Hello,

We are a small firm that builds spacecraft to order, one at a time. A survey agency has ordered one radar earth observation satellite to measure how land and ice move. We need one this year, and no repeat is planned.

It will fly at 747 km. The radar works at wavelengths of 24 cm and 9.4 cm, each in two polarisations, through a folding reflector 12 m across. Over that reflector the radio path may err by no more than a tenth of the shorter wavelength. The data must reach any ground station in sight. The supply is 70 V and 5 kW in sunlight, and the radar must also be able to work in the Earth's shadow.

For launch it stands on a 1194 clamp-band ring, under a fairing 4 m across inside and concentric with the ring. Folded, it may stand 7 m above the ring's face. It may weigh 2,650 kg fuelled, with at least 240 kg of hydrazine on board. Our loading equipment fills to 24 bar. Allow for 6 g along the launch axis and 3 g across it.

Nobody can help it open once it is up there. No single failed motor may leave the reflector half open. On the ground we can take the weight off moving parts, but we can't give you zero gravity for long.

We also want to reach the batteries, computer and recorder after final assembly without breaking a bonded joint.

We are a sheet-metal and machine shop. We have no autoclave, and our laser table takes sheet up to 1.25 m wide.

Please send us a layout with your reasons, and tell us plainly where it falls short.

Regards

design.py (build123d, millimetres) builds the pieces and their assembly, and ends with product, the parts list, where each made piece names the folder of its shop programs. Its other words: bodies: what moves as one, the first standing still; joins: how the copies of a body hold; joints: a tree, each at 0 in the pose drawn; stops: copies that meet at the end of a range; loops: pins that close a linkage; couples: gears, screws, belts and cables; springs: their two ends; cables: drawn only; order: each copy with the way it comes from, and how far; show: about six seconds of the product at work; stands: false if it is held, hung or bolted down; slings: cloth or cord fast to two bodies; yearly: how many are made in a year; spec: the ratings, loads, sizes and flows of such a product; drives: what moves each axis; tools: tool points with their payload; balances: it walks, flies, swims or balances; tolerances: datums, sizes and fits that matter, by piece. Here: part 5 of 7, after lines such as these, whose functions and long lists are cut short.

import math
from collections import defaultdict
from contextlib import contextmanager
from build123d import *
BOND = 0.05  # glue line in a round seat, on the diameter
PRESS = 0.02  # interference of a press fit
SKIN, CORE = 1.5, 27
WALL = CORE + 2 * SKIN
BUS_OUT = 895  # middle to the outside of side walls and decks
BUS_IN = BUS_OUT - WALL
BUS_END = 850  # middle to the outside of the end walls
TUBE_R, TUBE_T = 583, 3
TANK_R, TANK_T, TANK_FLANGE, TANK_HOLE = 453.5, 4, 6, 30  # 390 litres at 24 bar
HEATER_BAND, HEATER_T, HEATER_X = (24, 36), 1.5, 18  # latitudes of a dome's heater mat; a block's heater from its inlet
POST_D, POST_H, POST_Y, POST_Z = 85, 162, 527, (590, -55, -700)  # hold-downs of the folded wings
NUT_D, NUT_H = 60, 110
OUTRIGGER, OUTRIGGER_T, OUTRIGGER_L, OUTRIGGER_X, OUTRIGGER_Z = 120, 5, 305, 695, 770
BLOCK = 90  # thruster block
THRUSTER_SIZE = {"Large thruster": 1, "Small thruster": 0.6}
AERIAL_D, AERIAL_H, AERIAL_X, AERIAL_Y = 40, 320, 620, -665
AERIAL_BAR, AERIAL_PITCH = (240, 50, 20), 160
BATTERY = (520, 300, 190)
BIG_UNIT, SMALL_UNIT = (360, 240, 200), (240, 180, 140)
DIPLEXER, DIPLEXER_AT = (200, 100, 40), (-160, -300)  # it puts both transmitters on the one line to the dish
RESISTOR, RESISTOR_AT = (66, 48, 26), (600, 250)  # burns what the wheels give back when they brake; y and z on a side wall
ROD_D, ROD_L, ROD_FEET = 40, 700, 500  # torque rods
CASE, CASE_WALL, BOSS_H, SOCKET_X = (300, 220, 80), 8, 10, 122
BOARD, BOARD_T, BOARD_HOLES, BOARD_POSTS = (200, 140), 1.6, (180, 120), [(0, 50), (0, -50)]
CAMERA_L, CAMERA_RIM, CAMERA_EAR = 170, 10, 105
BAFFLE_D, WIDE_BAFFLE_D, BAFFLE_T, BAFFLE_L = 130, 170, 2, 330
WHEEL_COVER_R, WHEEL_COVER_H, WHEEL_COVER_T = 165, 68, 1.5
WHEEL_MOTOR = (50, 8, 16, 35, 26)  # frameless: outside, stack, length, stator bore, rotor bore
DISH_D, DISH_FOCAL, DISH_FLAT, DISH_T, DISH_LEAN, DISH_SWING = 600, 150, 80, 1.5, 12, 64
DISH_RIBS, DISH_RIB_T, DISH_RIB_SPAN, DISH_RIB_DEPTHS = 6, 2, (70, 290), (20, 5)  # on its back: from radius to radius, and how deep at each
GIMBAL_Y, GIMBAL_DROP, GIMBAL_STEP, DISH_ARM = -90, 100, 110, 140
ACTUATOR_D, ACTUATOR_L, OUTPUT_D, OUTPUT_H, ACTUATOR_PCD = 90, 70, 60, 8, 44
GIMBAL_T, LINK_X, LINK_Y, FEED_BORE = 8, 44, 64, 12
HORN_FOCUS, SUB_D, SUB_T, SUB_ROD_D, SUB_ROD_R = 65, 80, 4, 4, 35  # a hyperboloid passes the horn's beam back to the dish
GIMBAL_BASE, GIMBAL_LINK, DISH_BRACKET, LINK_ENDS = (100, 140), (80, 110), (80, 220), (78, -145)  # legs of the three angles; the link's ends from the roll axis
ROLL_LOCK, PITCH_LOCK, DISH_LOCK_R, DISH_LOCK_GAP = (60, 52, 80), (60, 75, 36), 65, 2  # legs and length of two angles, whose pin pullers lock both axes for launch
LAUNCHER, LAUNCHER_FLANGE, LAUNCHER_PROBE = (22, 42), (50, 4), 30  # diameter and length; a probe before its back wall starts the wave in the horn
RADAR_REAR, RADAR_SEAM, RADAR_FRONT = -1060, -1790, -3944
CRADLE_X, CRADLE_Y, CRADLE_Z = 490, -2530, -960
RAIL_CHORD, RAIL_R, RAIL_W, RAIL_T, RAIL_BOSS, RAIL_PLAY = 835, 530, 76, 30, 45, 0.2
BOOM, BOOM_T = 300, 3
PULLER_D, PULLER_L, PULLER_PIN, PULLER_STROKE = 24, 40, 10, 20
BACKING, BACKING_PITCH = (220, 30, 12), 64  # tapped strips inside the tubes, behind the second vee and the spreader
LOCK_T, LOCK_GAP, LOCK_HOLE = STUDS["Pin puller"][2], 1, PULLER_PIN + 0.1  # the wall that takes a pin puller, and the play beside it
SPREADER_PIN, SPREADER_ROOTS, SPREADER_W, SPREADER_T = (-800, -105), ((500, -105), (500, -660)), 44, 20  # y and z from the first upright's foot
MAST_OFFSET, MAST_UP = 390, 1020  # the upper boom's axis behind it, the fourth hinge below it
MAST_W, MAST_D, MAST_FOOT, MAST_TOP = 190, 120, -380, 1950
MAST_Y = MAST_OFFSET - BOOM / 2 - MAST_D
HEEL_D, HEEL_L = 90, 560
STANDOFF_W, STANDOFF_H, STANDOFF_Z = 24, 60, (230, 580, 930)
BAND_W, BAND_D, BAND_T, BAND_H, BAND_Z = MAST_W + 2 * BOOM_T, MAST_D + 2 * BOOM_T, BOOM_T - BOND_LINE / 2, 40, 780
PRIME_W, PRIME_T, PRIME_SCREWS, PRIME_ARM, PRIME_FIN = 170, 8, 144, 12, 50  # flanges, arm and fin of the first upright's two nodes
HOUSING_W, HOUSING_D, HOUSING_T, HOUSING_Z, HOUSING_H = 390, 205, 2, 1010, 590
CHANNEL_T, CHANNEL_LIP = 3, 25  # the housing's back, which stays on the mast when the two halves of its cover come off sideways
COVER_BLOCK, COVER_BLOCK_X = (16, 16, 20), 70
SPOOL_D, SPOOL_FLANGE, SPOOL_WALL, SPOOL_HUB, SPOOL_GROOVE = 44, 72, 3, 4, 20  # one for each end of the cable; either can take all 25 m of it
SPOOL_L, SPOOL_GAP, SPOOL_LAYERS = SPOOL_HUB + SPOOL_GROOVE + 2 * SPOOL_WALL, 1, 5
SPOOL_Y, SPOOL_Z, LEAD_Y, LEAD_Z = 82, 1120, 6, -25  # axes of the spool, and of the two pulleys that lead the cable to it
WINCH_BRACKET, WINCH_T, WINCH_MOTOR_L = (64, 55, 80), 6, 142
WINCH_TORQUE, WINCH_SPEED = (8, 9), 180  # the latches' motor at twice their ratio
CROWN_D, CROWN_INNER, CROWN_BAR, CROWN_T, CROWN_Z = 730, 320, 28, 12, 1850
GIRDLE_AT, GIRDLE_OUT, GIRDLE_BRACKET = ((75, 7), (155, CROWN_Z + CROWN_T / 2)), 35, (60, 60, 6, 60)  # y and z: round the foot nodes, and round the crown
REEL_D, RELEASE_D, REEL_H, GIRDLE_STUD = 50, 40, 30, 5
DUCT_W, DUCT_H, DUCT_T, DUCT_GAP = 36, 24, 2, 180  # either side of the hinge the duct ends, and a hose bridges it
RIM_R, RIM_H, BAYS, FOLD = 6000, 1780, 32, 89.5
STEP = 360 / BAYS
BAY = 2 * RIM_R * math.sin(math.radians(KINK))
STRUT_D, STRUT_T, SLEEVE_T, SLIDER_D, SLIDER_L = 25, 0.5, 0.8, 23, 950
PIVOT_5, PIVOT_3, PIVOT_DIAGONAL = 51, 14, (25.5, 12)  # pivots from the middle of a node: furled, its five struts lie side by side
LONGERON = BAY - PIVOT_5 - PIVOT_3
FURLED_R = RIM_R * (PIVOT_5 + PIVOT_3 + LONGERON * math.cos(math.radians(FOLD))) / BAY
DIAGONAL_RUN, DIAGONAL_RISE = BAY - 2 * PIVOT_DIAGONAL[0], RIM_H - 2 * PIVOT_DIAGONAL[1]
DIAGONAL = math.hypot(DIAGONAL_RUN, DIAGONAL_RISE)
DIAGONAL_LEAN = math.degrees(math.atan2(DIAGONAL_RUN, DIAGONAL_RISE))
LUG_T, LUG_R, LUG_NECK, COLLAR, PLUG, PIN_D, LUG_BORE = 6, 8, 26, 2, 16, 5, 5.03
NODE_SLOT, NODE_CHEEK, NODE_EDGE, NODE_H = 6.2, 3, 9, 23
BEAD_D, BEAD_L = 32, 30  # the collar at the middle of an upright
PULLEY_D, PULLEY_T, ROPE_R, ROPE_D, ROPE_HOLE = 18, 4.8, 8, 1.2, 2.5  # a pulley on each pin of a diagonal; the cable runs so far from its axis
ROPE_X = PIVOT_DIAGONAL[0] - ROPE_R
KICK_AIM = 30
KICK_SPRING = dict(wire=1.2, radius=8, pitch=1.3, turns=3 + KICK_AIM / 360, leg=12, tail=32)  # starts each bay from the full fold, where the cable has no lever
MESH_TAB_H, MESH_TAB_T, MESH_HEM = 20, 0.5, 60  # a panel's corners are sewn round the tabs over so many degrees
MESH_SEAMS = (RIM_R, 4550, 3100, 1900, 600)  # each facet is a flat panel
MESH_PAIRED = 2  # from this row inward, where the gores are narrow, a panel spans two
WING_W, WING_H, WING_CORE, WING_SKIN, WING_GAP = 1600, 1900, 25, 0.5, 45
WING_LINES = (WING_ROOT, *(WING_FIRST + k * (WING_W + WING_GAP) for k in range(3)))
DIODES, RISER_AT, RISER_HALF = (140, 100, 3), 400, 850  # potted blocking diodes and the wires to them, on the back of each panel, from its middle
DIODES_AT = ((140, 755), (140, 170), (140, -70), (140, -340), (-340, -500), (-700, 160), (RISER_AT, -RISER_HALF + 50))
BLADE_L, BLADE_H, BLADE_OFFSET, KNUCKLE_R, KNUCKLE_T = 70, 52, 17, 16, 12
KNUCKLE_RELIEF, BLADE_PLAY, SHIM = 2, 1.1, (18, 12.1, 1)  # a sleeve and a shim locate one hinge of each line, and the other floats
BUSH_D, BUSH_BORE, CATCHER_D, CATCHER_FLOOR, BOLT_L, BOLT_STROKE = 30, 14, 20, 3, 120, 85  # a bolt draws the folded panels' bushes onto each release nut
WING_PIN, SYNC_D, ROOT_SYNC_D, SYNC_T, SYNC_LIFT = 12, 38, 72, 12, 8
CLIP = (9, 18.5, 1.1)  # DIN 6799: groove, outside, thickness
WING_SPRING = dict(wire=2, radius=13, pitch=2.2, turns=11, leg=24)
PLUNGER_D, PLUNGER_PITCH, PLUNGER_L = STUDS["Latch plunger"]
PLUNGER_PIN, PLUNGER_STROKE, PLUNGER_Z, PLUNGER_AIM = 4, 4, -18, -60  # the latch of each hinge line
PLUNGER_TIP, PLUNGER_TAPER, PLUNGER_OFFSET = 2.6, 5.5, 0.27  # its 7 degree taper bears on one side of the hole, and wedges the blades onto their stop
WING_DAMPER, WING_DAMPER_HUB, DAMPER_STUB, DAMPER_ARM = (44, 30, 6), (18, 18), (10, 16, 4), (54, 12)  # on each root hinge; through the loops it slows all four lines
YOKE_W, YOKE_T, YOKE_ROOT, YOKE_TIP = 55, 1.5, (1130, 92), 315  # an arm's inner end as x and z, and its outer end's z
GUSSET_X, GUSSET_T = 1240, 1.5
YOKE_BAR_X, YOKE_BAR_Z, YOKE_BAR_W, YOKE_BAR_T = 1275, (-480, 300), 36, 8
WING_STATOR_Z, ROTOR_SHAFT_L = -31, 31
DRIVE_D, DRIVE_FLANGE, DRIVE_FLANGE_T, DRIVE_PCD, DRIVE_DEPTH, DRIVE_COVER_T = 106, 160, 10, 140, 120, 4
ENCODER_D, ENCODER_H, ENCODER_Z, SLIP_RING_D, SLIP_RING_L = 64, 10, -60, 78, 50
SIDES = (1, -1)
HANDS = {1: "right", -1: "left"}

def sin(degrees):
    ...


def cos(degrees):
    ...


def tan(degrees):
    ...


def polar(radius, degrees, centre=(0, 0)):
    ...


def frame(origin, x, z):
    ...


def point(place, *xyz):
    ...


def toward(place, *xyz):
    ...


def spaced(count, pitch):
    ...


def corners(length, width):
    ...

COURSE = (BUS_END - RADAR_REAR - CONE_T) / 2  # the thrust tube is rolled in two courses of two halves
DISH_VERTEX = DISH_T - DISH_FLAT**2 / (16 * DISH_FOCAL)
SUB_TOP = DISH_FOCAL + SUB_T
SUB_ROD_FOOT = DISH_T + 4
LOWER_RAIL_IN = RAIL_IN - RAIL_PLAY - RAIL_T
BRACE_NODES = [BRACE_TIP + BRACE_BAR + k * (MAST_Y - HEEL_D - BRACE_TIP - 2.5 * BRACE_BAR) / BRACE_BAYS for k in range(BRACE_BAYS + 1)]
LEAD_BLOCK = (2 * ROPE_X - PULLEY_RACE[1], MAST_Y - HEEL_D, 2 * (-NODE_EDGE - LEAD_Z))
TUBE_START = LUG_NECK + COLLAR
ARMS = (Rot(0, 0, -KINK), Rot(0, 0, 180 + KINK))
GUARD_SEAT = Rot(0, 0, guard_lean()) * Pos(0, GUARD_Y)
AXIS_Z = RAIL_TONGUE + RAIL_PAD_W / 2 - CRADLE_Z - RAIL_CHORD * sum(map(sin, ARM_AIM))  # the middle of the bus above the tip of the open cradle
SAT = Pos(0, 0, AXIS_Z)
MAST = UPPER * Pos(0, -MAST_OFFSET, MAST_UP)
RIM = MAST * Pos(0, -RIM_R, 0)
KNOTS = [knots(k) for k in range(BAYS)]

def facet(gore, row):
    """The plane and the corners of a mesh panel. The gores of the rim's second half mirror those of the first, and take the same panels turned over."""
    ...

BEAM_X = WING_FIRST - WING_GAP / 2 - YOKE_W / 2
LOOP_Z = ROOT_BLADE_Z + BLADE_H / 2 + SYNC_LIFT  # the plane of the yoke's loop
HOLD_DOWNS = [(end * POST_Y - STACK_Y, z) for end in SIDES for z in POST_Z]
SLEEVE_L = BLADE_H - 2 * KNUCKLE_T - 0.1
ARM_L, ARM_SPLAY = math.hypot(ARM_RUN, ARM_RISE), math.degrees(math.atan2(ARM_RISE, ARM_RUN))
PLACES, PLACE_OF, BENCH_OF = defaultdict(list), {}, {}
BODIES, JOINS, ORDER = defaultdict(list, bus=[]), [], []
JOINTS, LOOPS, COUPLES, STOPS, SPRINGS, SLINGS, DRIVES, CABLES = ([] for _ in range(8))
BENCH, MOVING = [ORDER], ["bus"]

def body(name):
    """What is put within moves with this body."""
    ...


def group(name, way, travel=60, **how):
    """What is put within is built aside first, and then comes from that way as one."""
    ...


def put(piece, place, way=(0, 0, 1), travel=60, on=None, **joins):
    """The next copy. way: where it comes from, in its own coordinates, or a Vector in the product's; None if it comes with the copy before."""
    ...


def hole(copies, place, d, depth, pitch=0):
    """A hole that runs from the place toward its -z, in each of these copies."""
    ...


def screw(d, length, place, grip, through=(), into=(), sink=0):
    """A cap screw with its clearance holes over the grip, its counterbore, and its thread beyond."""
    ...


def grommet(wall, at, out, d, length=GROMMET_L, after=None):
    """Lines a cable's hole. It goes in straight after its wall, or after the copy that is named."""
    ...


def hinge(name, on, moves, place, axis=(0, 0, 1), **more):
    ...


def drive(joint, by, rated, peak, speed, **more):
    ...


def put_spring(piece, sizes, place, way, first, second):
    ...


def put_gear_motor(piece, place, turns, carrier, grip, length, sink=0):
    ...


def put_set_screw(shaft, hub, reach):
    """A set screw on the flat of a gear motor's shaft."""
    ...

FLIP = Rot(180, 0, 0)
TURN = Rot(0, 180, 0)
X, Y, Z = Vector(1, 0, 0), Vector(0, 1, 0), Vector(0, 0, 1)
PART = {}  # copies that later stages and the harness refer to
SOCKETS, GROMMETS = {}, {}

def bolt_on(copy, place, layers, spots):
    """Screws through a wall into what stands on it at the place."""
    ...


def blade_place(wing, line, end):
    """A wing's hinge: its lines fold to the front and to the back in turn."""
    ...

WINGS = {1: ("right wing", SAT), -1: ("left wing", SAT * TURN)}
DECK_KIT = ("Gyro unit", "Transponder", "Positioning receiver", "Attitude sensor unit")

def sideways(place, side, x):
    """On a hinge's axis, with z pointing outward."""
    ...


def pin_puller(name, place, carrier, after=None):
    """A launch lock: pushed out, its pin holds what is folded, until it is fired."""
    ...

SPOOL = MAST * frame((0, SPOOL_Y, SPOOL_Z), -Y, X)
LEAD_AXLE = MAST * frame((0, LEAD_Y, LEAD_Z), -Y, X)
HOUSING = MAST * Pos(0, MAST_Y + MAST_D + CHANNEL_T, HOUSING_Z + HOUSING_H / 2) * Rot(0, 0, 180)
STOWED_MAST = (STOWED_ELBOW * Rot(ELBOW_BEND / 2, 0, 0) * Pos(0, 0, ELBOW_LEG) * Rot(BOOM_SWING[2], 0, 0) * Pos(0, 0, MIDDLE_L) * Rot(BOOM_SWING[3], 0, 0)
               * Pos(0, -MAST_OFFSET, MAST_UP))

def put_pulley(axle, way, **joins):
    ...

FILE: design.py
def mast():
    upper, front = PART["upper boom"], toward(MAST, 0, -1, 0)
    face, axis = MAST_Y + MAST_D, MAST * Pos(0, MAST_Y + MAST_D / 2)
    with body("upper boom"):
        pole = PART["mast"] = put("Mast", axis * Pos(0, 0, MAST_FOOT), front, glue=upper)
        put("Mast band", axis * Pos(0, 0, BAND_Z), travel=MAST_TOP - BAND_Z + 10, glue=pole)
        heel = PART["heel"] = put("Mast heel", MAST * Pos(0, MAST_Y - HEEL_D / 2, MAST_FOOT), front, glue=pole)
        put("Heel lid", MAST * Pos(0, face - (MAST_D + HEEL_D) / 2, MAST_FOOT - BOOM_T), front, glue=[pole, heel])
        put("Cable duct", MAST * Pos(0, face - DUCT_H / 2, DUCT_GAP - MAST_UP), front, glue=upper)
        with group("lead pulleys", front):
            block = put("Lead block", MAST * Pos(0, LEAD_BLOCK[1] / 2, LEAD_Z - LEAD_BLOCK[2] / 2), glue=heel)
            hole(block, LEAD_AXLE * Pos(0, 0, LEAD_BLOCK[0] / 2), PIN_D - PRESS, LEAD_BLOCK[0])
            axle = put("Lead pin", LEAD_AXLE * Pos(0, 0, -20), press=block)
            for side in SIDES:
                put_pulley(LEAD_AXLE * Pos(0, 0, side * ROPE_X), X * side, press=axle)
        for side, end in zip(SIDES[::-1], (SPOOL, SPOOL * FLIP)):  # the cable is their differential: if one motor fails, its brake holds that end, and the other winds in all
            name, seat = f"{HANDS[side]} spool", end * Pos(0, 0, -SPOOL_L - 2 * SPOOL_GAP - WINCH_T)
            with group("winch", front):
                bracket = put("Winch bracket", seat * frame((SPOOL_Y - MAST_Y, 0, WINCH_T), X, Y))
                hole(bracket, seat * FLIP, 25.25, 2.7)
                hole(bracket, seat * FLIP, 12, WINCH_T)
                PART["winch"] = put_gear_motor("Winch motor", seat, name, bracket, WINCH_T, 10)
                with body(name):
                    put_set_screw(seat * Pos(0, 0, 18), put("Spool", seat * Pos(0, 0, WINCH_T + SPOOL_GAP)), SPOOL_D / 2)
            for y, z in corners(26, 60):
                screw(3, 10, PLACE_OF[bracket] * Pos(WINCH_T, 32 + y, z) * Rot(0, 90, 0), WINCH_T, bracket, pole)
            hinge(name, "upper boom", name, seat * Pos(0, 0, WINCH_T + SPOOL_L / 2), (0, 0, -side))
        fixed = PART["housing back"] = put("Housing back", HOUSING, -front, glue=pole)
        PART["lids"] = [put("Housing lid", HOUSING * Pos(0, 0, z), front, 130, glue=[fixed, pole]) for z in (-HOUSING_H / 2 - HOUSING_T, HOUSING_H / 2)]
        for rail in spaced(2, 2 * LOWER_RAIL_IN + RAIL_T):
            z = CRADLE_Y + rail - STOWED_MAST.position.Y
            seat = fixed if z < HOUSING_Z + HOUSING_H else put("Bolster shim", MAST * frame((0, face, z), X, Y), glue=pole)
            put("Bolster", MAST * Pos(0, face + CHANNEL_T, z), -front, glue=seat)
        put("Mast lid", axis * Pos(0, 0, MAST_TOP), glue=pole)
        PART["top drum"] = put("Harness drum", MAST * frame((0, face, MAST_TOP - 90), X, Y), glue=pole)
        PART["standoffs"] = [put("Standoff", MAST * Pos(0, 0, z), front, glue=pole) for z in STANDOFF_Z]
        spreader()
        girdles()


def spreader():
    front, upper, (_, z) = toward(MAST, 0, -1, 0), PART["upper boom"], SPREADER_PIN
    brace = put("Spreader brace", MAST * Pos(0, 0, z), front, MAST_D + HEEL_D + 10, glue=[PART["heel"], PART["mast"]])
    for side in SIDES:
        cheek = put("Spreader cheek", MAST * frame((side * (BOOM + SPREADER_T) / 2 - SPREADER_T / 2, 0, 0), Y, X), X * side, glue=upper)
        face = BOOM / 2 + SPREADER_T
        hole(cheek, sideways(MAST * Pos(0, *SPREADER_PIN), side, face), LOCK_HOLE, SPREADER_T)
        for root in SPREADER_ROOTS:
            strip = PART["backing", side, root]
            for x in spaced(4, BACKING_PITCH):
                screw(8, 45, PLACE_OF[strip] * Pos(x, 0, -BOOM_T - SPREADER_T) * FLIP, SPREADER_T + BOOM_T, [cheek, upper], strip)
        for y in (*BRACE_NODES, MAST_Y + MAST_D / 2):
            screw(6, 40, sideways(MAST * Pos(0, y, z), side, face), SPREADER_T, cheek, brace)


def girdles():
    wall = GIRDLE_BRACKET[2]
    for k, ((y, z), tube) in enumerate(zip(GIRDLE_AT, (PART["heel"], PART["mast"]))):
        x = MAST_W / 2 + GIRDLE_OUT
        aim = math.degrees(math.atan2(x, y + FURLED_R) + math.acos((FURLED_R + STRUT_D / 2) / math.hypot(x, y + FURLED_R)))  # where the band meets the bundle
        for side, piece in ((1, "Girdle reel"), (-1, "Girdle release")):
            corner = MAST * frame((side * MAST_W / 2, y, z + REEL_H / 2), X * side, Y * -side)
            bracket = put("Girdle bracket", corner, X * side, glue=tube)
            for along in spaced(2, 32):
                screw(5, 12, corner * Pos(wall, 42, along) * Rot(0, 90, 0), wall, bracket, tube)
            at = MAST * Pos(side * x, y, z + REEL_H / 2) * Rot(0, 0, side * (90 - aim) - 90)
            PART[piece, k] = put(piece, at, X * side)
            screw(6, 20, at * Pos(0, 0, wall), wall, bracket, PART[piece, k])


def winch_cover():
    """Its halves go on from the sides, once the cable is threaded and wound."""
    _, depth, height = COVER_BLOCK
    with body("upper boom"):
        for half in (HOUSING, HOUSING * TURN):
            spots = [half * turn * Pos(side * COVER_BLOCK_X, HOUSING_D - HOUSING_T - depth / 2, HOUSING_H / 2 - height) for side, turn in zip(SIDES, (Pos(), TURN))]
            with group("cover half", toward(half, 1, 0, 0), HOUSING_W / 2):
                cover = put("Winch housing", half)
                blocks = [put("Cover block", spot, (0, -1, 0), glue=cover) for spot in spots]
            for z in spaced(3, 250):
                screw(3, 10, sideways(half * Pos(0, CHANNEL_LIP - 8, z), 1, HOUSING_W / 2), HOUSING_T, cover, PART["housing back"])
            for spot, block in zip(spots, blocks):
                screw(4, 10, spot * Pos(0, 0, height + HOUSING_T), HOUSING_T, PART["lids"][toward(spot, 0, 0, 1).Z > 0], block)


def crown():
    """The ring furls round it."""
    fin = PART["nodes", 0][1]
    with body("upper boom"):
        arm = put("Crown arm", MAST * frame((-CROWN_T / 2, 0, CROWN_Z), Y, X), (0, 1, 0), 260)
        for y in (-26, -43):
            screw(5, 45, MAST * Pos(0, y, RIM_H - NODE_H) * FLIP, NODE_H + NODE_EDGE, fin, arm)
        hoop = put("Crown", MAST * Pos(0, -FURLED_R, CROWN_Z))
        for y in (-100, -180):
            screw(6, 20, MAST * Pos(0, y, CROWN_Z + CROWN_T), CROWN_T, hoop, arm)


def post(k):
    return f"upright {k % BAYS}" if k % BAYS else "upper boom"


def station(k):
    """The foot of an upright, with y outward."""
    return RIM * Rot(0, 0, k * STEP) * Pos(0, RIM_R, 0)


def bay_ends(k):
    """A bay seen from its two five-way nodes: x along the bay, z along the upright."""
    near = station(k) * ARMS[1] * (Pos(0, 0, RIM_H) * FLIP if k % 2 else Pos())
    return near, near * Pos(BAY, 0, RIM_H) * TURN


def diagonal(end):
    return end * Pos(PIVOT_DIAGONAL[0], 0, PIVOT_DIAGONAL[1]) * Rot(0, DIAGONAL_LEAN, 0)


def put_pin(place, clevis, on, piece="Long pivot pin", length=18):
    """Pressed in from inside the ring."""
    at = place * Rot(90, 0, 0)
    at = at if (RIM.position - at.position).dot(toward(at, 0, 0, 1)) > 0 else at * FLIP
    hole(clevis, at * Pos(0, 0, length / 2 + 2), PIN_D - PRESS, 24)
    put(piece, at * Pos(0, 0, -length / 2), travel=length + 2, on=on, press=clevis)


def upright(k, way):
    """Without a way it closes the ring: it is lowered over the gear sectors, and then gets its five-way node."""
    place = station(k) * (Pos(0, 0, RIM_H) * TURN if k % 2 else Pos())
    far = place * Pos(0, 0, RIM_H) * TURN
    closing = {} if way else {"path": [list(toward(far, 0, 0, 50)), list(toward(far, 0, 60, 0))]}
    with body(post(k)):
        with group("upright", way, **closing):
            tube = PART["upright", k] = put("Upright", place * Pos(0, 0, NODE_H + COLLAR), glue=() if k else PART["standoffs"])
            put("Upright collar", place * Pos(0, 0, (RIM_H - BEAD_L) / 2), travel=RIM_H / 2, glue=tube)
            three = put("Three-way node" if k else "Head node", far, (0, 0, -1), 20, glue=[tube] + [PART["mast"]] * (k == 0))
            five = way and put("Five-way node" if k else "Foot node", place, (0, 0, -1), 20, glue=[tube] + [PART["heel"]] * (k == 0))
            seat = far * GUARD_SEAT * Pos(0, 0, 0 if k else PRIME_ARM + 4)
            put("Guard", seat * frame((0, 0, 0), -X, Y), (0, 1, 0), 60, glue=three)
        five = five or put("Five-way node", place, (0, 0, -1), glue=tube)
        if k == 0:  # both rings hang on the mast
            for fitting, at, wall, y in ((five, place, PART["heel"], MAST_Y - HEEL_D), (three, far, PART["mast"], MAST_Y)):
                for x in spaced(2, PRIME_SCREWS):
                    screw(4, 16, at * frame((x, y - PRIME_T, (NODE_H - NODE_EDGE) / 2), X, -Y), PRIME_T, fitting, wall)
    PART["nodes", k] = five, three


def kick_off(k):
    """A bay's spring, on the pin of its first longeron."""
    return bay_ends(k)[0] * Pos(PIVOT_5, 0, 0) * Rot(90, 0, 0) * Rot(0, 0, -KICK_AIM)


def longeron(k, kind, way, **how):
    name, end = f"longeron {k}{kind}", bay_ends(k)[kind == "b"]
    with group("longeron", way, 40, **how), body(name):
        tube = put("Longeron", end * Pos(PIVOT_5 + TUBE_START, 0, 0) * Rot(0, 90, 0))
        fork = put("Longeron lug", end * Pos(PIVOT_5, 0, 0) * Rot(0, 90, 0), (0, 0, -1), 20, glue=tube)
        PART["gear", name] = put("Gear lug" if kind == "a" else "Mating gear lug", end * Pos(BAY - PIVOT_3, 0, 0) * Rot(0, -90, 0) * Rot(0, 0, 180), (0, 0, -1), 20, glue=tube)
        if kind == "a":
            half = KICK_SPRING["turns"] * KICK_SPRING["pitch"] / 2
            hole(fork, PLACE_OF[fork] * Pos(KICK_SPRING["radius"] + (KICK_SPRING["wire"] - ROPE_HOLE) / 2, -half, TUBE_START + 1), ROPE_HOLE, COLLAR + 1)
            put_spring("Kick-off spring", KICK_SPRING, kick_off(k) * Pos(0, 0, -half), toward(end, -1, 0, 0), post(k), name)


def bay(k, forward):
    """Two longerons and the telescopic diagonal, slid into the upright that already stands."""
    near, far = bay_ends(k)
    way = toward(near, forward, 0, 0)
    first, second = "ba"[::forward]
    longeron(k, first, way)
    sideways_in = {"path": [list(toward(diagonal(far), 0, 0, 30)), list(toward(far, 0, -60, 0))]}
    from_outside = {"path": [list(way * -8), list(toward(far, 0, 0, -60))]}
    with group("diagonal", way, 80, **(sideways_in if forward < 0 else {})):
        sleeve = put("Diagonal sleeve", diagonal(near) * Pos(0, 0, TUBE_START), on=f"diagonal {k}")
        lugs = [put("Sleeve lug", diagonal(near), (0, 0, -1), 20, on=f"diagonal {k}", glue=sleeve)]
        tube = put("Diagonal slider", diagonal(far) * Pos(0, 0, TUBE_START), (0, 0, -1), SLIDER_L, on=f"slider {k}")
        lugs.append(put("Slider lug", diagonal(far), (0, 0, -1), 20, on=f"slider {k}", glue=tube))
        for j, end, fitting in zip((k, k + 1), (near, far), lugs):
            for side in SIDES:  # the deployment cable's way into the tube
                hole(fitting, diagonal(end) * Pos(side * ROPE_R, 0, TUBE_START + 1), ROPE_HOLE, COLLAR + 1)
            with body(post(j)):
                put_pulley(diagonal(end) * Rot(90, 0, 0), toward(diagonal(end), 0, 0, -1))
    PART["rim stop", k] = [sleeve, lugs[1]]
    longeron(k, second, way, **(from_outside if forward < 0 else {}))


def pin_bay(k, j):
    """The pins that join a bay to one of its uprights."""
    (five, three), end = PART["nodes", j % BAYS], bay_ends(k)[j - k]
    for x, z in ((PIVOT_5, 0), PIVOT_DIAGONAL):
        put_pin(end * Pos(x, 0, z), five, post(j))
    put_pin(end * Pos(PIVOT_3, 0, RIM_H), three, post(j), "Pivot pin", 12)
    if j == k:  # under the spring's short leg
        put_pin(kick_off(k) * Pos(3 - KICK_SPRING["leg"], -KICK_SPRING["radius"] - (KICK_SPRING["wire"] + PIN_D) / 2) * Rot(-90, 0, 0), five, post(j))


def reflector():
    closing = BAYS - 1
    upright(0, toward(MAST, 0, -1, 0))
    for k in range(closing):
        bay(k, 1)
        pin_bay(k, k)
        if k + 1 < closing:
            upright(k + 1, toward(bay_ends(k)[0], 1, 0, 0))
            pin_bay(k, k + 1)
    bay(closing, -1)
    pin_bay(closing, BAYS)
    upright(closing, None)
    pin_bay(closing - 1, closing)
    pin_bay(closing, closing)
    for k in range(BAYS):
        (near, far), last = bay_ends(k), k == closing
        sleeve, slider = f"diagonal {k}", f"slider {k}"
        folds, axis = (0, -1, 0), list(toward(near, 0, -1, 0))
        hinge(f"longeron {k}b" if k else "reflector", post(k), f"longeron {k}b", near * Pos(PIVOT_3, 0, RIM_H), folds, **({} if k else {"range": [0, FOLD]}))
        hinge(f"longeron {k}a", post(k), f"longeron {k}a", near * Pos(PIVOT_5, 0, 0), folds)
        hinge(sleeve, post(k), sleeve, diagonal(near), folds)
        hinge(slider, sleeve, slider, diagonal(far), (0, 0, -1), type="slide", range=[0, STROKE + 1])
        if last:
            LOOPS.append({"between": [f"longeron {k}a", post(0)], "at": list(point(far, PIVOT_3, 0, RIM_H)), "axis": axis})
        else:
            hinge(post(k + 1), f"longeron {k}a", post(k + 1), far * Pos(PIVOT_3, 0, RIM_H), (0, 1, 0))
        LOOPS.append({"between": [f"longeron {k}b", post(k + 1)], "at": list(point(far, PIVOT_5, 0, 0)), "axis": axis})
        LOOPS.append({"between": [slider, post(k + 1)], "at": list(diagonal(far).position), "axis": axis})
        if k:
            COUPLES.append({"follows": f"longeron {k}b", "drive": post(k), "ratio": 1, "between": [PART["gear", f"longeron {k}b"], PART["gear", f"longeron {k - 1}a"]]})
    COUPLES.extend({"follows": f"{hand} spool", "drive": "slider 0", "ratio": SPOOL_TURN, "cable": True} for hand in HANDS.values())
    STOPS.append({"joint": "reflector", "at": 0, "between": PART["rim stop", 0]})
    STOPS.append({"joint": "reflector", "at": FOLD, "between": ["Guard-2", "Guard-4"]})
    # Once the girdles are let go the springs start the rim, the winches draw it open, and their brakes keep the cable taut. Its rating is the mean over the swing, on both motors;
    # weightless, one is enough. On the ground it is folded by hand
    drive("reflector", PART["winch"], *(round(2 * torque * SPOOL_RATIO * PULLEY_YIELD) for torque in WINCH_TORQUE), round(WINCH_SPEED / SPOOL_RATIO, 2), brake=True)


STROKE = math.hypot(DIAGONAL_RUN - LONGERON * (1 - cos(FOLD)), DIAGONAL_RISE + LONGERON * sin(FOLD)) - DIAGONAL
SPOOL_TURN = BAYS / 2 * 360 / (math.pi * (SPOOL_D + SPOOL_LAYERS * ROPE_D))  # degrees for each mm of every diagonal: each end of the cable serves half the ring
SPOOL_RATIO = SPOOL_TURN * STROKE / FOLD  # the mean over the fold
PULLEY_YIELD = 0.8  # the mean share of the pull that reaches a diagonal, with 1.3% lost at each pulley


def panel_name(gore, row):
    return f"Mesh panel {'ABCDEFGHIJKLMNOPQ'[gore]}{row + 1}"


def mesh():  # each pair of gores rides flat on the upright between them
    gores = []
    for k in range(BAYS):
        at = station(k) * Pos(0, 0, KNOTS[k][0].Z - MESH_TAB_H / 2) * Rot(0, 0, -90)
        gores.append([put("Mesh tab", at, (1, 0, 0), 20, on=post(k), glue=PART["upright", k])])
    down = toward(RIM, 0, 0, -1)
    for k, gore in enumerate(gores):
        for row in range(MESH_PAIRED):
            gore.append(put(panel_name(min(k, BAYS - 1 - k), row), RIM * Location(facet(k, row)[0]), down, 20, on=post(k + k % 2), sew=gore[-1] if row else ()))
            SLINGS.append([gore[-1], post(k - k % 2), post(k + 2 - k % 2 if row else k + 1)])
    for k in range(0, BAYS, 2):
        for row in range(MESH_PAIRED, len(MESH_SEAMS) - 1):
            panel = put(panel_name(min(k, BAYS - k), row), RIM * Location(facet(k, row)[0]), down, 20, on=post(k), sew=sorted({gores[k - 1][-1], gores[k][-1]}))
            SLINGS.append([panel, post(k), post(k + 2)])
            gores[k - 1].append(panel)
            gores[k].append(panel)
    put("Mesh centre", RIM * Pos(0, 0, KNOTS[0][-1].Z), down, 20, on=post(0), sew=gores[0][-1])  # its seam runs on all round
    JOINS.extend([a, b, "sew"] for k in range(BAYS) for a, b in zip(gores[k - 1][1:], gores[k][1:]) if a != b)
    JOINS.extend([gores[j][1], gores[k][0], "sew"] for k in range(BAYS) for j in (k - 1, k)[: 2 - k % 2])


def wing_latches(*names):
    return {f"{name} latch {line + 1}": PLUNGER_STROKE for name in names for line in range(len(WING_LINES))}


def wing_hinges(name, wing, line, inner, outer):
    for end in SIDES:
        place = blade_place(wing, line, end) * (Pos() if end > 0 else TURN)
        with body(outer if end > 0 else inner):
            put("Pulley pin" if line else "Damper pin" if end > 0 else "Root pulley pin", place, press=PART[name, line, end, "outer" if end > 0 else "inner"])
            if end > 0:
                put("Shim", place * Pos(0, 0, -BLADE_H / 2 - BLADE_PLAY), (0, 0, -1), 10)
            put("E-clip", place * Pos(0, 0, -BLADE_H / 2 - BLADE_PLAY - CLIP[2]) * Rot(0, 0, -90), (-1, 0, 0), 20)
    if line == 0:
        end = blade_place(wing, 0, 1) * Pos(0, 0, BLADE_H / 2)
        with body(inner):
            case = put("Wing damper", end)
            put("Wing damper rotor", end, None, on=outer)
            for x in (8, 22):
                screw(5, 20, end * Pos(x - DAMPER_ARM[0], -BLADE_OFFSET, DAMPER_ARM[1]), DAMPER_ARM[1], case, PART[name, 0, 1, "inner"])
    swing, blades = 180 if line else 90, [PART[name, line, 1, "outer"], PART[name, line, 1, "inner"]]
    ray = blade_place(wing, line, 1) * Pos(0, 0, PLUNGER_Z) * Rot(0, 0, PLUNGER_AIM) * Rot(0, 90, 0) * Pos(0, 0, KNUCKLE_R + 0.5)
    hole(blades[0], ray * Pos(0, 0, PLUNGER_L + 6), PLUNGER_D, PLUNGER_L + 8, PLUNGER_PITCH)
    hole(blades[1], ray * Pos(0, -PLUNGER_OFFSET), PLUNGER_PIN, PLUNGER_TAPER + 1)
    seat, latch = ray * Pos(0, 0, PLUNGER_L), f"{name} latch {line + 1}"
    put("Latch plunger", seat, travel=25, on=outer)  # rides on the inner blade's knuckle, and drops into it at the stop
    pin = put("Plunger pin", seat, None, on=latch)
    hinge(outer, inner, outer, blade_place(wing, line, 0), range=[0, swing], holds_by=[pin, blades[1]], after=wing_latches(name))
    hinge(latch, outer, latch, ray, type="slide", range=[0, PLUNGER_STROKE])
    STOPS.append({"joint": outer, "at": 0, "between": blades})
    if line:
        COUPLES.append({"follows": outer, "drive": inner, "ratio": 2 if line == 1 else 1, "cable": True})


def panel_wiring(line, panel, skins):
    """Neighbouring panels have it mirrored, and the last upside down."""
    def spot(x, z, rise=DIODES[2] / 2):
        out = math.copysign(1, panel.position.X) * (1 if line == 1 else -1)
        return panel.position + Vector(out * x, WING_CORE / 2 + WING_SKIN + rise, -z if line == 3 else z)

    for x, z in DIODES_AT:
        at = frame(spot(x, z, 0), X, Y)
        put("Diode strip", at, glue=skins[(panel.inverse() * at).position.X > 0])
        if x != RISER_AT:
            cable(2, POWER, MOVING[-1], spot(x + DIODES[0] / 2, z), spot(RISER_AT, z))
    cable(3, POWER, MOVING[-1], spot(RISER_AT, DIODES_AT[-1][1] + DIODES[1] / 2), spot(RISER_AT, RISER_HALF))


def close_panel(name, line, panel, core, tangs, front):
    """Splices, skins, cells and bushes; on the last panel, the hold-down bolts."""
    up = round(toward(panel, 0, 0, 1).dot(front))
    for face in (-up, up):
        splice = put("Wing splice", panel * Pos(0, 0, face * (WING_CORE - WING_SKIN) / 2 - WING_SKIN / 2), (0, 0, face), glue=core)
        skins = [put(piece, panel * Pos(0, 0, face * (WING_CORE + WING_SKIN) / 2 - WING_SKIN / 2), (0, 0, face), glue=[core, splice, *blades])
                 for piece, blades in zip(("Wing skin", "Second wing skin"), tangs)]
        if face == -up:
            panel_wiring(line, panel, skins)
    sunward = Pos() if up > 0 else FLIP
    put("Solar cells" if up > 0 else "Mirrored solar cells", panel * sunward * Pos(0, 0, WING_CORE / 2 + WING_SKIN), glue=skins)
    PART[name, "bushes", line] = bushes = []
    for k, spot in enumerate(HOLD_DOWNS, 1):
        seat, bolt = panel * Pos(*spot) * sunward * Pos(0, 0, BLADE_OFFSET), f"{name} bolt {k}"
        bushes.append(put("Hold-down bush", seat * Pos(0, 0, -2 * BLADE_OFFSET), glue=core))
        if line == 3:
            pair = [put("Bolt catcher", seat, glue=bushes[-1]), put("Hold-down bolt", seat, None, on=bolt)]
            hinge(bolt, MOVING[-1], bolt, seat, (0, 0, -1), type="slide", range=[0, BOLT_STROKE], holds_by=pair)

def wings():
    for side, (name, wing) in WINGS.items():
        out, front = toward(wing, 1, 0, 0), toward(wing, 0, -1, 0)
        sheet = wing * frame((0, 0, 0), X, -Y)  # z toward the cells
        links = [f"{name} drive", f"{name} yoke", *(f"{name} panel {k}" for k in (1, 2, 3))]
        for line, (inner, outer) in enumerate(zip(links, links[1:])):
            for end in SIDES:
                put_spring("Wing spring", WING_SPRING, blade_place(wing, line, end) * Pos(0, 0, -WING_SPRING["turns"] * WING_SPRING["pitch"] / 2), out, inner, outer)
            put("Hinge sleeve", blade_place(wing, line, 1) * Pos(0, 0, -SLEEVE_L / 2), travel=45, on=outer)
            with group(outer, out), body(outer):
                if line:
                    middle = sheet * Pos(WING_LINES[line] + (WING_GAP + WING_W) / 2, 0)
                    panel = middle * (TURN if line == 2 else Pos()) * (Pos() if side > 0 else FLIP)  # turned so that its holes lie over the posts when folded
                    core = put("Wing tip core" if line == 3 else "Wing core", panel * Pos(0, 0, -WING_CORE / 2))
                    holders = [core, core]
                else:
                    rear = put("Yoke gusset", sheet * Pos(0, 0, -WING_CORE / 2 - GUSSET_T))
                    arms = [put("Yoke arm", wing * turn * Pos(YOKE_ROOT[0], 0, YOKE_ROOT[1]) * Rot(0, 90 - ARM_SPLAY, 0), front, glue=rear) for turn in (Pos(), FLIP)]
                    beam = put("Yoke beam", wing * Pos(BEAM_X, 0, BLADE_H - WING_H / 2), out, glue=arms)
                    laps = {end: (piece, sheet * Pos(BEAM_X, end * (WING_H / 2 - 1.5 * BLADE_H))) for end, piece in ((1, "Fishplate"), (-1, "Spur plate"))}
                    plates = {end: put(piece, at * Pos(0, 0, -WING_CORE / 2 - GUSSET_T), -front, glue=beam) for end, (piece, at) in laps.items()}
                    spur = put("Spur core", laps[-1][1] * Pos(0, 0, -WING_CORE / 2), glue=plates[-1])
                    holders = [rear, plates]
                tangs = [[], []]
                for j, role, turn in ((0, "outer", Pos()), (1, "inner", TURN))[: 4 - line]:
                    for end in SIDES:
                        at = blade_place(wing, line + j, end) * turn
                        blade = PART[name, line + j, end, role] = put("Hinge blade", at, front, glue=holders[j][end] if (line, j) == (0, 1) else holders[j])
                        tangs[j].append(blade)
                if line:
                    if line == 1:
                        with group("loop pulley", front):
                            at = blade_place(wing, 1, 0) * Pos(0, 0, LOOP_Z)
                            tangs[0].append(put("Loop bracket", at * Pos(0, 0, SYNC_T / 2), glue=core))
                            put("Loop pulley", at, (0, 0, -1), glue=tangs[0][-1])
                    close_panel(name, line, panel, core, tangs[:: -1 if line == 2 else 1], front)
                else:
                    put("Yoke gusset", sheet * Pos(0, 0, WING_CORE / 2), glue=arms + tangs[0])
                    for (piece, at), blade in zip(laps.values(), tangs[1]):
                        put(piece, at * Pos(0, 0, WING_CORE / 2), glue=[beam, blade] + [spur] * (piece == "Spur plate"))
                    put("Yoke bar", sheet * Pos(YOKE_BAR_X, sum(YOKE_BAR_Z) / 2, WING_CORE / 2), glue=arms)
            wing_hinges(name, wing, line, inner, outer)
        STOPS.append({"joint": links[1], "at": 90, "between": [PART[name, "bushes", 1][-1], PART["nut", side]]})
    for blade in ("Hinge blade-1", "Root blade-1"):  # takes the spring's leg
        leg = PLACE_OF[blade] * Pos(0, -WING_SPRING["radius"], WING_SPRING["turns"] * WING_SPRING["pitch"] / 2) * Rot(0, -90, 0)
        hole(blade, leg, WING_SPRING["wire"] + 0.1, WING_SPRING["leg"] + 1)


def gimbal_actuator(name, place, bracket, through, rear):
    """A geared stepper, screwed to its bracket from behind."""
    case = PART[name] = put("Gimbal case", place)
    output = put("Gimbal output", place, None, on=name)
    for k in range(4):
        screw(5, 16, place * Pos(*polar(ACTUATOR_PCD / 2, 45 + 90 * k), -GIMBAL_T) * FLIP, GIMBAL_T, bracket, case)
    hinge(name, MOVING[-1], name, place * Pos(0, 0, ACTUATOR_L), range=[through - DISH_SWING, through + DISH_SWING])
    drive(name, [case, output], 16, 30, 1)
    return output, place * Pos(0, 0, ACTUATOR_L + OUTPUT_H) * Rot(0, 0, rear)


def screw_to_output(output, face, bracket):
    for k in range(4):
        screw(5, 16, face * Pos(*polar(ACTUATOR_PCD / 2, 45 + 90 * k), GIMBAL_T), GIMBAL_T, bracket, output)


ROLL = SAT * Pos(0, GIMBAL_Y + LINK_Y, -BUS_OUT - GIMBAL_DROP)  # the back of the link, on the first axis
PITCH = SAT * Pos(0, GIMBAL_Y, -BUS_OUT - GIMBAL_DROP - GIMBAL_STEP)
ROLL_PIN = ROLL * frame((0, DISH_LOCK_GAP + LOCK_T, DISH_LOCK_R), X, Y)


def gimbal_foot(layers):
    """Both angles are screwed to the bottom deck before it goes on."""
    for piece, y, spots in (("Roll lock bracket", DISH_LOCK_GAP, (32, 52)), ("Gimbal base", ACTUATOR_L + OUTPUT_H, (30, 80))):
        PART[piece] = put(piece, ROLL * frame((0, y, GIMBAL_DROP), Y, -X), -Z)
        bolt_on(PART[piece], ROLL * Pos(0, y, GIMBAL_DROP) * TURN, layers, [(x, along) for x in spaced(2, 64) for along in spots])
        if y == DISH_LOCK_GAP:
            pin_puller("dish roll lock", ROLL_PIN, PART[piece])


def dish():
    length = ACTUATOR_L + OUTPUT_H
    first, second = ROLL, PITCH
    output, face = gimbal_actuator("dish roll", first * frame((0, length, 0), X, -Y), PART["Gimbal base"], 0, 0)
    with body("dish roll"):
        with group("link", -Y):
            link = put("Gimbal link", first * frame((LINK_X + GIMBAL_T, 0, sum(LINK_ENDS) / 2), -X, Z))
            hole(link, ROLL_PIN * Pos(0, 0, -LOCK_T - DISH_LOCK_GAP), LOCK_HOLE, GIMBAL_T)
            edge = LINK_X - length + DISH_LOCK_GAP
            bracket = put("Pitch lock bracket", second * frame((edge, LINK_Y - GIMBAL_T, DISH_LOCK_R), X, -Z), -Y)
            for x in (24, 48):
                screw(6, 20, second * frame((edge + x, LINK_Y, DISH_LOCK_R), X, Y), GIMBAL_T, link, bracket)
            pitch_pin = second * frame((edge + LOCK_T, 0, DISH_LOCK_R), Y, X)
            pin_puller("dish pitch lock", pitch_pin, bracket)
        screw_to_output(output, face, link)
        output, face = gimbal_actuator("dish pitch", second * frame((LINK_X, 0, 0), Y, -X), link, -DISH_LEAN, DISH_LEAN)
    with body("dish pitch"):
        sight = second * Rot(180 - DISH_LEAN, 0, 0) * Pos(0, 0, DISH_ARM)
        with group("dish", -X):
            arm = put("Dish arm", sight * frame((LINK_X - length - GIMBAL_T, 0, 0), X, Y))
            bowl = put("Dish", sight)
            for k in range(DISH_RIBS):
                put("Dish rib", sight * Rot(0, 0, (k + 0.5) * 360 / DISH_RIBS) * Rot(90, 0, 0) * Pos(0, 0, -DISH_RIB_T / 2), (0.5, -1, 0), travel=30, glue=bowl)
            horn = put("Feed horn", sight * Pos(0, 0, DISH_T))
            mirror = sight * Pos(0, 0, DISH_VERTEX)
            spots = [Pos(*polar(SUB_ROD_R, 90 + 120 * k)) for k in range(3)]
            rods = [put("Subreflector rod", sight * spot * Pos(0, 0, SUB_ROD_FOOT), glue=horn) for spot in spots]
            cap = put("Subreflector", mirror, glue=rods)
            for spot in spots:
                hole(horn, sight * spot * Pos(0, 0, SUB_ROD_FOOT + 10), SUB_ROD_D + BOND, 10)
                hole(cap, mirror * spot * Pos(0, 0, SUB_TOP), SUB_ROD_D + BOND, 12)
            hole(arm, sight, FEED_BORE, GIMBAL_T)
            hole(arm, pitch_pin * Pos(0, 0, -LOCK_T - DISH_LOCK_GAP), LOCK_HOLE, GIMBAL_T)
            launcher, flange = put("Feed launcher", sight * Pos(0, 0, -GIMBAL_T) * FLIP, travel=30), LAUNCHER_FLANGE[1]
            for x, y in corners(36, 36):
                screw(5, 20, sight * Pos(x, y, -GIMBAL_T - flange) * FLIP, flange + GIMBAL_T + DISH_T, [launcher, arm, bowl], horn)
        screw_to_output(output, face, arm)


# ---------------------------------------------------------------- Harness, fuel lines and cords
# The lacing that ties each cable to the structure, and the straps that earth each panel and case to it, are left out

POWER, SIGNAL, WRAPPED, WIRE, CORD, HOSE = "red rubber", "white rubber", "#d8c070 plastic", "stainless steel", "#9a7a5c plastic", "#b0702c plastic"
LANES = [(TUBE_R + 10 + 12 * layer, y) for layer in range(8) for y in spaced(16, 12)]  # round the thrust tube, between the webs
PORT_Y, PORT_D, FUEL_R = 600, 30, 660  # ports in the thrust tube; the fuel lines' distance from its axis
PLUGS = {  # pin 1 of each plug on a board, the supply's first
    "Power board": [(-90, -4), *((x, 47 - 31 * k) for x in (-9, 75) for k in range(4))],
    "Drive board": [(-91, -22), (-92, -2), (-40, -62), (-20, -62), (42, -62), *((x - 17, 63) for x in spaced(3, 53)), *((70, y - 21) for y in spaced(4, -16))],
    "Firing board": [(-91, 42), (-92, -12), (-76, 61), *((x - 3, 62) for x in spaced(4, 18)), *((76, y + 11) for y in spaced(6, -15)), *((x - 10, -62) for x in spaced(6, 28))],
    "Module board": [(-40, 38), (-50, -10), (50, -10)],
    "Radar board": [(-75, 58), (-75, -58), *((92, y) for y in (14, -16, -46))],
}
PLUG_TOP, LEAD_RISE = BOARD_T + 4, 24  # above a board's underside
LOOP_X, LOOP_AT, FORK_PORT, TRUNK_X, TRUNK_D, TRUNK_HOLE = 490, 295, -105, 90, 20, 24  # the boom harness and its loops
TOP_LOOP = (-705, -410)  # below the fourth hinge


def sat(x, y, z):
    return Vector(x, y, AXIS_Z + z)


def around(radius, degrees, y):
    return sat(radius * cos(degrees), y, radius * sin(degrees))


def cable(d, finish, *way):
    """way: the corners, each after the name of the body that it is tied to. They are rounded to four diameters."""
    on, marks = "bus", []
    for mark in way:
        if isinstance(mark, str):
            on = mark
        elif not marks or (mark - marks[-1][1]).length > 0.5:
            marks.append((on, mark))
    runs = [b - a for (_, a), (_, b) in zip(marks, marks[1:])]
    through = [(*marks[0], runs[0])]
    for (on, at), before, after in zip(marks[1:], runs, runs[1:]):
        back = min(d * (1 + 4 * tan(min(before.get_angle(after), 150) / 2)), 0.48 * before.length, 0.48 * after.length)
        through += [(on, at - before.normalized() * back, before), (on, at + after.normalized() * back, after)]
    through.append((*marks[-1], runs[-1]))
    CABLES.append({"d": d, "finish": finish, "through": [[on, list(at), list(run.normalized())] for on, at, run in through]})


def pierce(copies, a, b, d, lined=None, **more):
    """A cable's hole from a to b. lined: how far from a the wall begins, if it takes a grommet."""
    hole(copies, Location(Plane(a, z_dir=a - b)), d, round((a - b).length, 1))
    if lined is not None:
        grommet(copies if isinstance(copies, str) else copies[0], a + (b - a).normalized() * lined, a - b, d, **more)
    return [a, b]


def through_wall(wall, inside, out, d):
    """From the outside of a bus wall in, at a point of its inner face."""
    layers = PART[wall](Pos(inside))
    grommet(layers[0], inside, -out, d, round(WALL), [layer for layer in layers if "skin" in layer][-1])
    return pierce(layers, inside + out * (WALL + 15), inside - out * 35, d)


def plug_in(name, way=0):
    """From a unit's socket straight out."""
    copy = SOCKETS[name]
    piece = copy.rpartition("-")[0]
    length, _, height = (0, 0, 4) if piece.lower().endswith("socket") else {"Battery": BATTERY, "Diplexer": DIPLEXER}.get(piece, SMALL_UNIT if piece == name else BIG_UNIT)
    return [point(PLACE_OF[copy], way * length / 4, 0, height + z) for z in (8, 48)]


def puller_lead(name, out=20):
    """From the back of a pin puller straight out."""
    return [point(PLACE_OF[PART[name]], 0, 0, PULLER_L + z) for z in (0, out)]


def leads(board, seat):
    """From each plug of a board straight up."""
    return [[point(seat, x, y, z) for z in (PLUG_TOP, LEAD_RISE)] for x, y in PLUGS[board]]


def bus_cable(d, finish, start, end):
    """From one unit to another, in the next free lane round the thrust tube."""
    radius, y = LANES.pop(0)
    a, b = (Vector(p.X, y, p.Z) for p in (start[-1], end[-1]))
    first, last = (math.degrees(math.atan2(p.Z - AXIS_Z, p.X)) for p in (a, b))
    sweep = (last - first + 180) % 360 - 180
    steps = math.ceil(abs(sweep) / 12)
    arc = [around(radius, first + sweep * k / steps, y) for k in range(steps + 1)] if steps > 2 else []
    cable(d, finish, *start, a, *arc, b, *end[::-1])


def tube_port(degrees, course):
    """Outward through the thrust tube."""
    y = PORT_Y - COURSE * (1 - course)
    shell, inside, outside = PART["shells"][course, 1 if cos(degrees) > 0 else -1], around(TUBE_R - 80, degrees, y), around(FUEL_R, degrees, y)
    grommet(shell, around(TUBE_R, degrees, y), outside - inside, PORT_D)
    return pierce(shell, inside, outside, PORT_D)


def bus_harness():
    intake, rail, orders, firing = (plug_in((unit, out)) for unit in ("power unit", "firing unit") for out in (False, True))
    drivers = {1: plug_in(("drive unit 1", True)), -1: plug_in(("drive unit 2", True))}
    supply, computer = plug_in("regulator"), plug_in(("unit", 1, -1), 1)
    for board in ("Power board", "Drive board", "Firing board"):
        for seat in PLACES[board]:
            for k, lead in enumerate(leads(board, seat)):
                x = SOCKET_X if k else -SOCKET_X
                cable(3, SIGNAL if k else POWER, *lead, point(seat, x, 0, LEAD_RISE), point(seat, x, 0, 12 - CASE_WALL - BOSS_H))
    bus_cable(8, POWER, supply, intake)
    bus_cable(8, POWER, rail, orders)
    for side, number in zip(SIDES, (1, 2)):
        bus_cable(8, POWER, rail, plug_in((f"drive unit {number}", False)))
        for end in SIDES:
            lug = [point(PLACE_OF[PART["resistor", side]], end * (RESISTOR[0] / 2 + x), 0, z) for x, z in ((10, RESISTOR[2] / 2), (30, RESISTOR[2] / 2), (30, CASE[2] + 52))]
            cable(3, POWER, *lug, *drivers[side][::-1])
        name, wing = WINGS[side]
        place = wing * frame((BUS_OUT, 0, 0), Z, X)
        bus_cable(10, POWER, pierce(PART[name, "cover"], *(point(place, 0, 31, -DRIVE_DEPTH - z) for z in (60, 0)), 12, 60 - DRIVE_COVER_T, length=DRIVE_COVER_T)[::-1], supply)
        way = pierce(PART[name, "housing"], point(place, 72, 0, -44), point(place, 38, 0, -44), 8, 72 - DRIVE_D / 2, length=12, after=PART["post", side, 1, POST_Z[0]])[::-1]
        bus_cable(4, SIGNAL, drivers[side], [point(place, 34, 0, WING_STATOR_Z - 5.5), *way, point(place, 72, 0, -170)])
        cable(2, SIGNAL, point(place, 35, 0, ENCODER_Z + ENCODER_H), *way)
        for end in SIDES:
            bus_cable(10, POWER, plug_in(("battery", side, end)), supply)
            bus_cable(6, POWER, rail if (side, end) == (1, -1) else supply, plug_in(("unit", side, end)))
            for z, free in zip(POST_Z, ((BUS_IN - 35, 440), (700, POST_Z[1]), (BUS_IN - 35, POST_Z[2]))):
                inside = sat(side * BUS_IN, end * POST_Y + 20, z)
                way = through_wall(("side", side), inside, X * side, 8)
                nut = pierce(PART["post", side, end, z], inside + X * side * WALL, inside + X * side * (WALL + POST_H - NUT_H), 6)[1]
                bus_cable(3, SIGNAL, firing, [nut, *way, sat(side * free[0], inside.Y, free[1])])
    for piece in DECK_KIT:
        bus_cable(5, SIGNAL, computer, plug_in(piece))
    for k in range(4):
        place = PLACE_OF[PART[f"wheel {k + 1}"]]
        way = pierce(f"Wheel cover-{k + 1}", point(place, -WHEEL_COVER_R - 35, 0, 18), point(place, 2.5 - WHEEL_MOTOR[0] / 2, 0, 18), 6, 35 - WHEEL_COVER_T / 2)[::-1]
        bus_cable(4, SIGNAL, drivers[1 if way[1].X > 0 else -1], [*way, sat(way[1].X, way[1].Y, -480)])
    for place, side in zip(PLACES["Torque rod"], (-1, 1, -1)):
        end = min(SIDES, key=lambda s: round((point(place, s * ROD_L, 0, 0) - SAT.position).length))
        bus_cable(3, SIGNAL, drivers[side], [point(place, end * (ROD_L / 2 + x), 0, z) for x, z in ((0, ROD_D), (25, ROD_D), (25, 165))])
    for up in SIDES:
        place = PLACE_OF[f"Aerial post-{1 + (up > 0)}"]
        way = through_wall(("deck", up), point(place, 0, AERIAL_D / 2 + 5, -WALL), Z * up, 14)
        for x in spaced(2, AERIAL_PITCH):
            feed = [point(place, x, 0, AERIAL_H + 4), point(place, x, 0, AERIAL_H - 15), point(place, 0, AERIAL_D / 2 + 5, AERIAL_H - 40)]
            bus_cable(3, SIGNAL, plug_in("Transponder", up), [*feed, *way, sat(way[1].X, way[1].Y, 680 if up > 0 else -480)])
    for piece, baffle in (("Star camera", BAFFLE_D), ("Wide star camera", WIDE_BAFFLE_D)):
        for place in PLACES[piece]:
            back = [point(place, -CAMERA_L / 2 - x, 0, baffle * 0.75) for x in (0, 22)]
            x, y = (back[1].X, back[1].Y) if baffle == BAFFLE_D else (math.copysign(215, back[1].X), -770)
            rise = [] if baffle == BAFFLE_D else [sat(x, -BUS_END - 60, BUS_OUT + 30), sat(x, y, BUS_OUT + 30)]
            bus_cable(5, WRAPPED, computer, [*back, *rise, *through_wall(("deck", 1), sat(x, y, BUS_IN), Z, 8)[1:], sat(x, y, 680)])
    for course, valve in zip((1, 0), PART["valves"]):
        y = point(PLACE_OF[valve], 0, 0, 60).Y
        bus_cable(3, SIGNAL, firing if course else computer, [around(25, 135, y), around(TUBE_R - 80, 135, y), *tube_port(135, course)])
        radius, height = polar(TANK_R + TANK_T + HEATER_T, sum(HEATER_BAND) / 2)
        y = point(PLACES["Tank heater"][1 - course], 0, 0, height).Y
        bus_cable(3, POWER, supply, [around(radius, 135, y), around(TUBE_R - 80, 135, y), *tube_port(135, course)])
    for piece, unit in (("Sun sensor", "Attitude sensor unit"), ("Positioning antenna", "Positioning receiver")):
        for place in PLACES[piece]:
            out = toward(place, 0, 0, 1)
            bus_cable(3, SIGNAL, plug_in(unit, 1), [place.position, through_wall(("deck", round(out.Z)), point(place, 0, 0, -WALL), out, 8)[1]])
    inside = sat(-110, GIMBAL_Y - 90, -BUS_IN)
    way = through_wall(("deck", -1), inside, -Z, TRUNK_HOLE)
    roll, pitch, launcher = PLACE_OF[PART["dish roll"]], PLACE_OF[PART["dish pitch"]], PLACE_OF["Feed launcher-1"]
    bus_cable(4, WRAPPED, drivers[1], [point(roll, -ACTUATOR_D / 2, 0, 30), point(roll, -110, 0, 30), *way])
    loop = [point(pitch, -100, 0, 30), "dish roll", point(pitch, -100, 0, 154), *way]
    bus_cable(4, WRAPPED, drivers[-1], [point(pitch, -ACTUATOR_D / 2, 0, 30), *loop])
    bus_cable(3, WRAPPED, firing, [*puller_lead("dish pitch lock", 14), point(pitch, -100, -DISH_LOCK_R, 10), *loop])
    bus_cable(3, WRAPPED, firing, [*puller_lead("dish roll lock", 14), point(ROLL_PIN, -110, 0, PULLER_L + 14), *way])
    cable(5, WRAPPED, *plug_in("Diplexer"), *way[::-1], point(pitch, -110, 0, 154), "dish roll", point(pitch, -110, 0, 30), "dish pitch",
          *(point(launcher, 0, -y, LAUNCHER_PROBE) for y in (90, LAUNCHER[0])))
    radar = [sat(0, RADAR_REAR - 200, 300), sat(0, -BUS_END, 300), around(TUBE_R - 80, 45, -BUS_END + 100), *tube_port(45, 0)]
    bus_cable(10, POWER, supply, radar)
    bus_cable(4, SIGNAL, firing, radar)  # to the launch locks on the radar structure
    way = through_wall(("deck", 1), sat(-190, -450, BUS_IN), Z, TRUNK_HOLE)
    bus_cable(10, SIGNAL, firing, [*way, sat(-190, -450, 680)])
    for piece in DECK_KIT:
        bus_cable(3, POWER, rail, plug_in(piece))
    recorder = plug_in(("unit", -1, -1), 1)
    for listener in (orders, recorder, radar, *(plug_in((f"drive unit {number}", False)) for number in (1, 2))):  # commands
        bus_cable(3, SIGNAL, computer, listener)
    for partner in (radar, *(plug_in(("unit", side, 1), -1) for side in SIDES)):  # radar echoes, on their way to the dish
        bus_cable(4, SIGNAL, recorder, partner)
    for side in SIDES:
        bus_cable(5, WRAPPED, plug_in(("unit", side, 1), 1), plug_in("Diplexer", side))


def fuel_lines():
    """Each line is titanium tube with a trace heater, welded to a stub at both ends. The leads of its block's heater and valves run beside it."""
    valve, gauge = (PLACE_OF[copy] for copy in PART["valves"])
    outlet, behind = [point(valve, 0, 0, 110), sat(0, PORT_Y, 0)], BUS_END - WALL - 80

    def feed(block, degrees, end, x, z):
        under = PLACE_OF[block] * FLIP
        wall = through_wall(("end", end), sat(x, end * (BUS_END - WALL), z), Y * end, 14)
        way = [around(FUEL_R, degrees, end * behind), sat(x, end * behind, z), wall[0]]
        cable(6, WIRE, *outlet, *tube_port(degrees, 1), *way, point(under, 0, 0, OUTRIGGER / 2), point(under, 0, 0, 28))
        bus_cable(3, POWER, plug_in("regulator"), [*(point(under, HEATER_X, 0, z) for z in (14, OUTRIGGER / 2)), *way[::-1]])
        if ("lid", block) in PART:
            lid = PLACE_OF[PART["lid", block]]
            out = pierce(PART["lid", block], point(lid, -30, 0, SKIN + 20), point(lid, -30, 0, -110), 16, 20)
        else:
            out = [wall[0] + Y * (BLOCK + 5)]
        bus_cable(4, SIGNAL, plug_in(("firing unit", True)), [*out, *way[::-1]])
        for copy in PART["thrusters", block]:
            nozzle, size = PLACE_OF[copy], THRUSTER_SIZE.get(copy.rpartition("-")[0])
            if size:  # to the side of its valve
                coil, axis = point(nozzle, 0, 0, 30 * size), toward(nozzle, 0, 0, 1)
                aside = (out[0] - coil - axis * axis.dot(out[0] - coil)).normalized()
                cable(3, SIGNAL, out[0], out[0] + axis * axis.dot(coil - out[0]), coil + aside * 25 * size)

    for end in SIDES:
        for x, z in corners(2 * OUTRIGGER_X, 2 * OUTRIGGER_Z):
            side, up = x / OUTRIGGER_X, z / OUTRIGGER_Z
            feed(PART["block", end, side, up], math.degrees(math.atan2(up, side)), end, x, z)
    feed(PART["middle block"], -135, 1, -(BLOCK + OUTRIGGER) / 2, -OUTRIGGER_Z)
    for side, degrees, course, stub in ((1, -45, 1, [point(valve, x, 0, 20) for x in (45, 100)]), (-1, 135, 0, [point(gauge, 0, 0, z) for z in (110, 150)])):
        fill = PLACE_OF[PART["fill", side]]
        cable(6, WIRE, *stub, around(TUBE_R - 80, degrees, stub[1].Y), *tube_port(degrees, course), around(FUEL_R, degrees, behind), *(point(fill, 0, 0, -WALL - z) for z in (80, 20)))
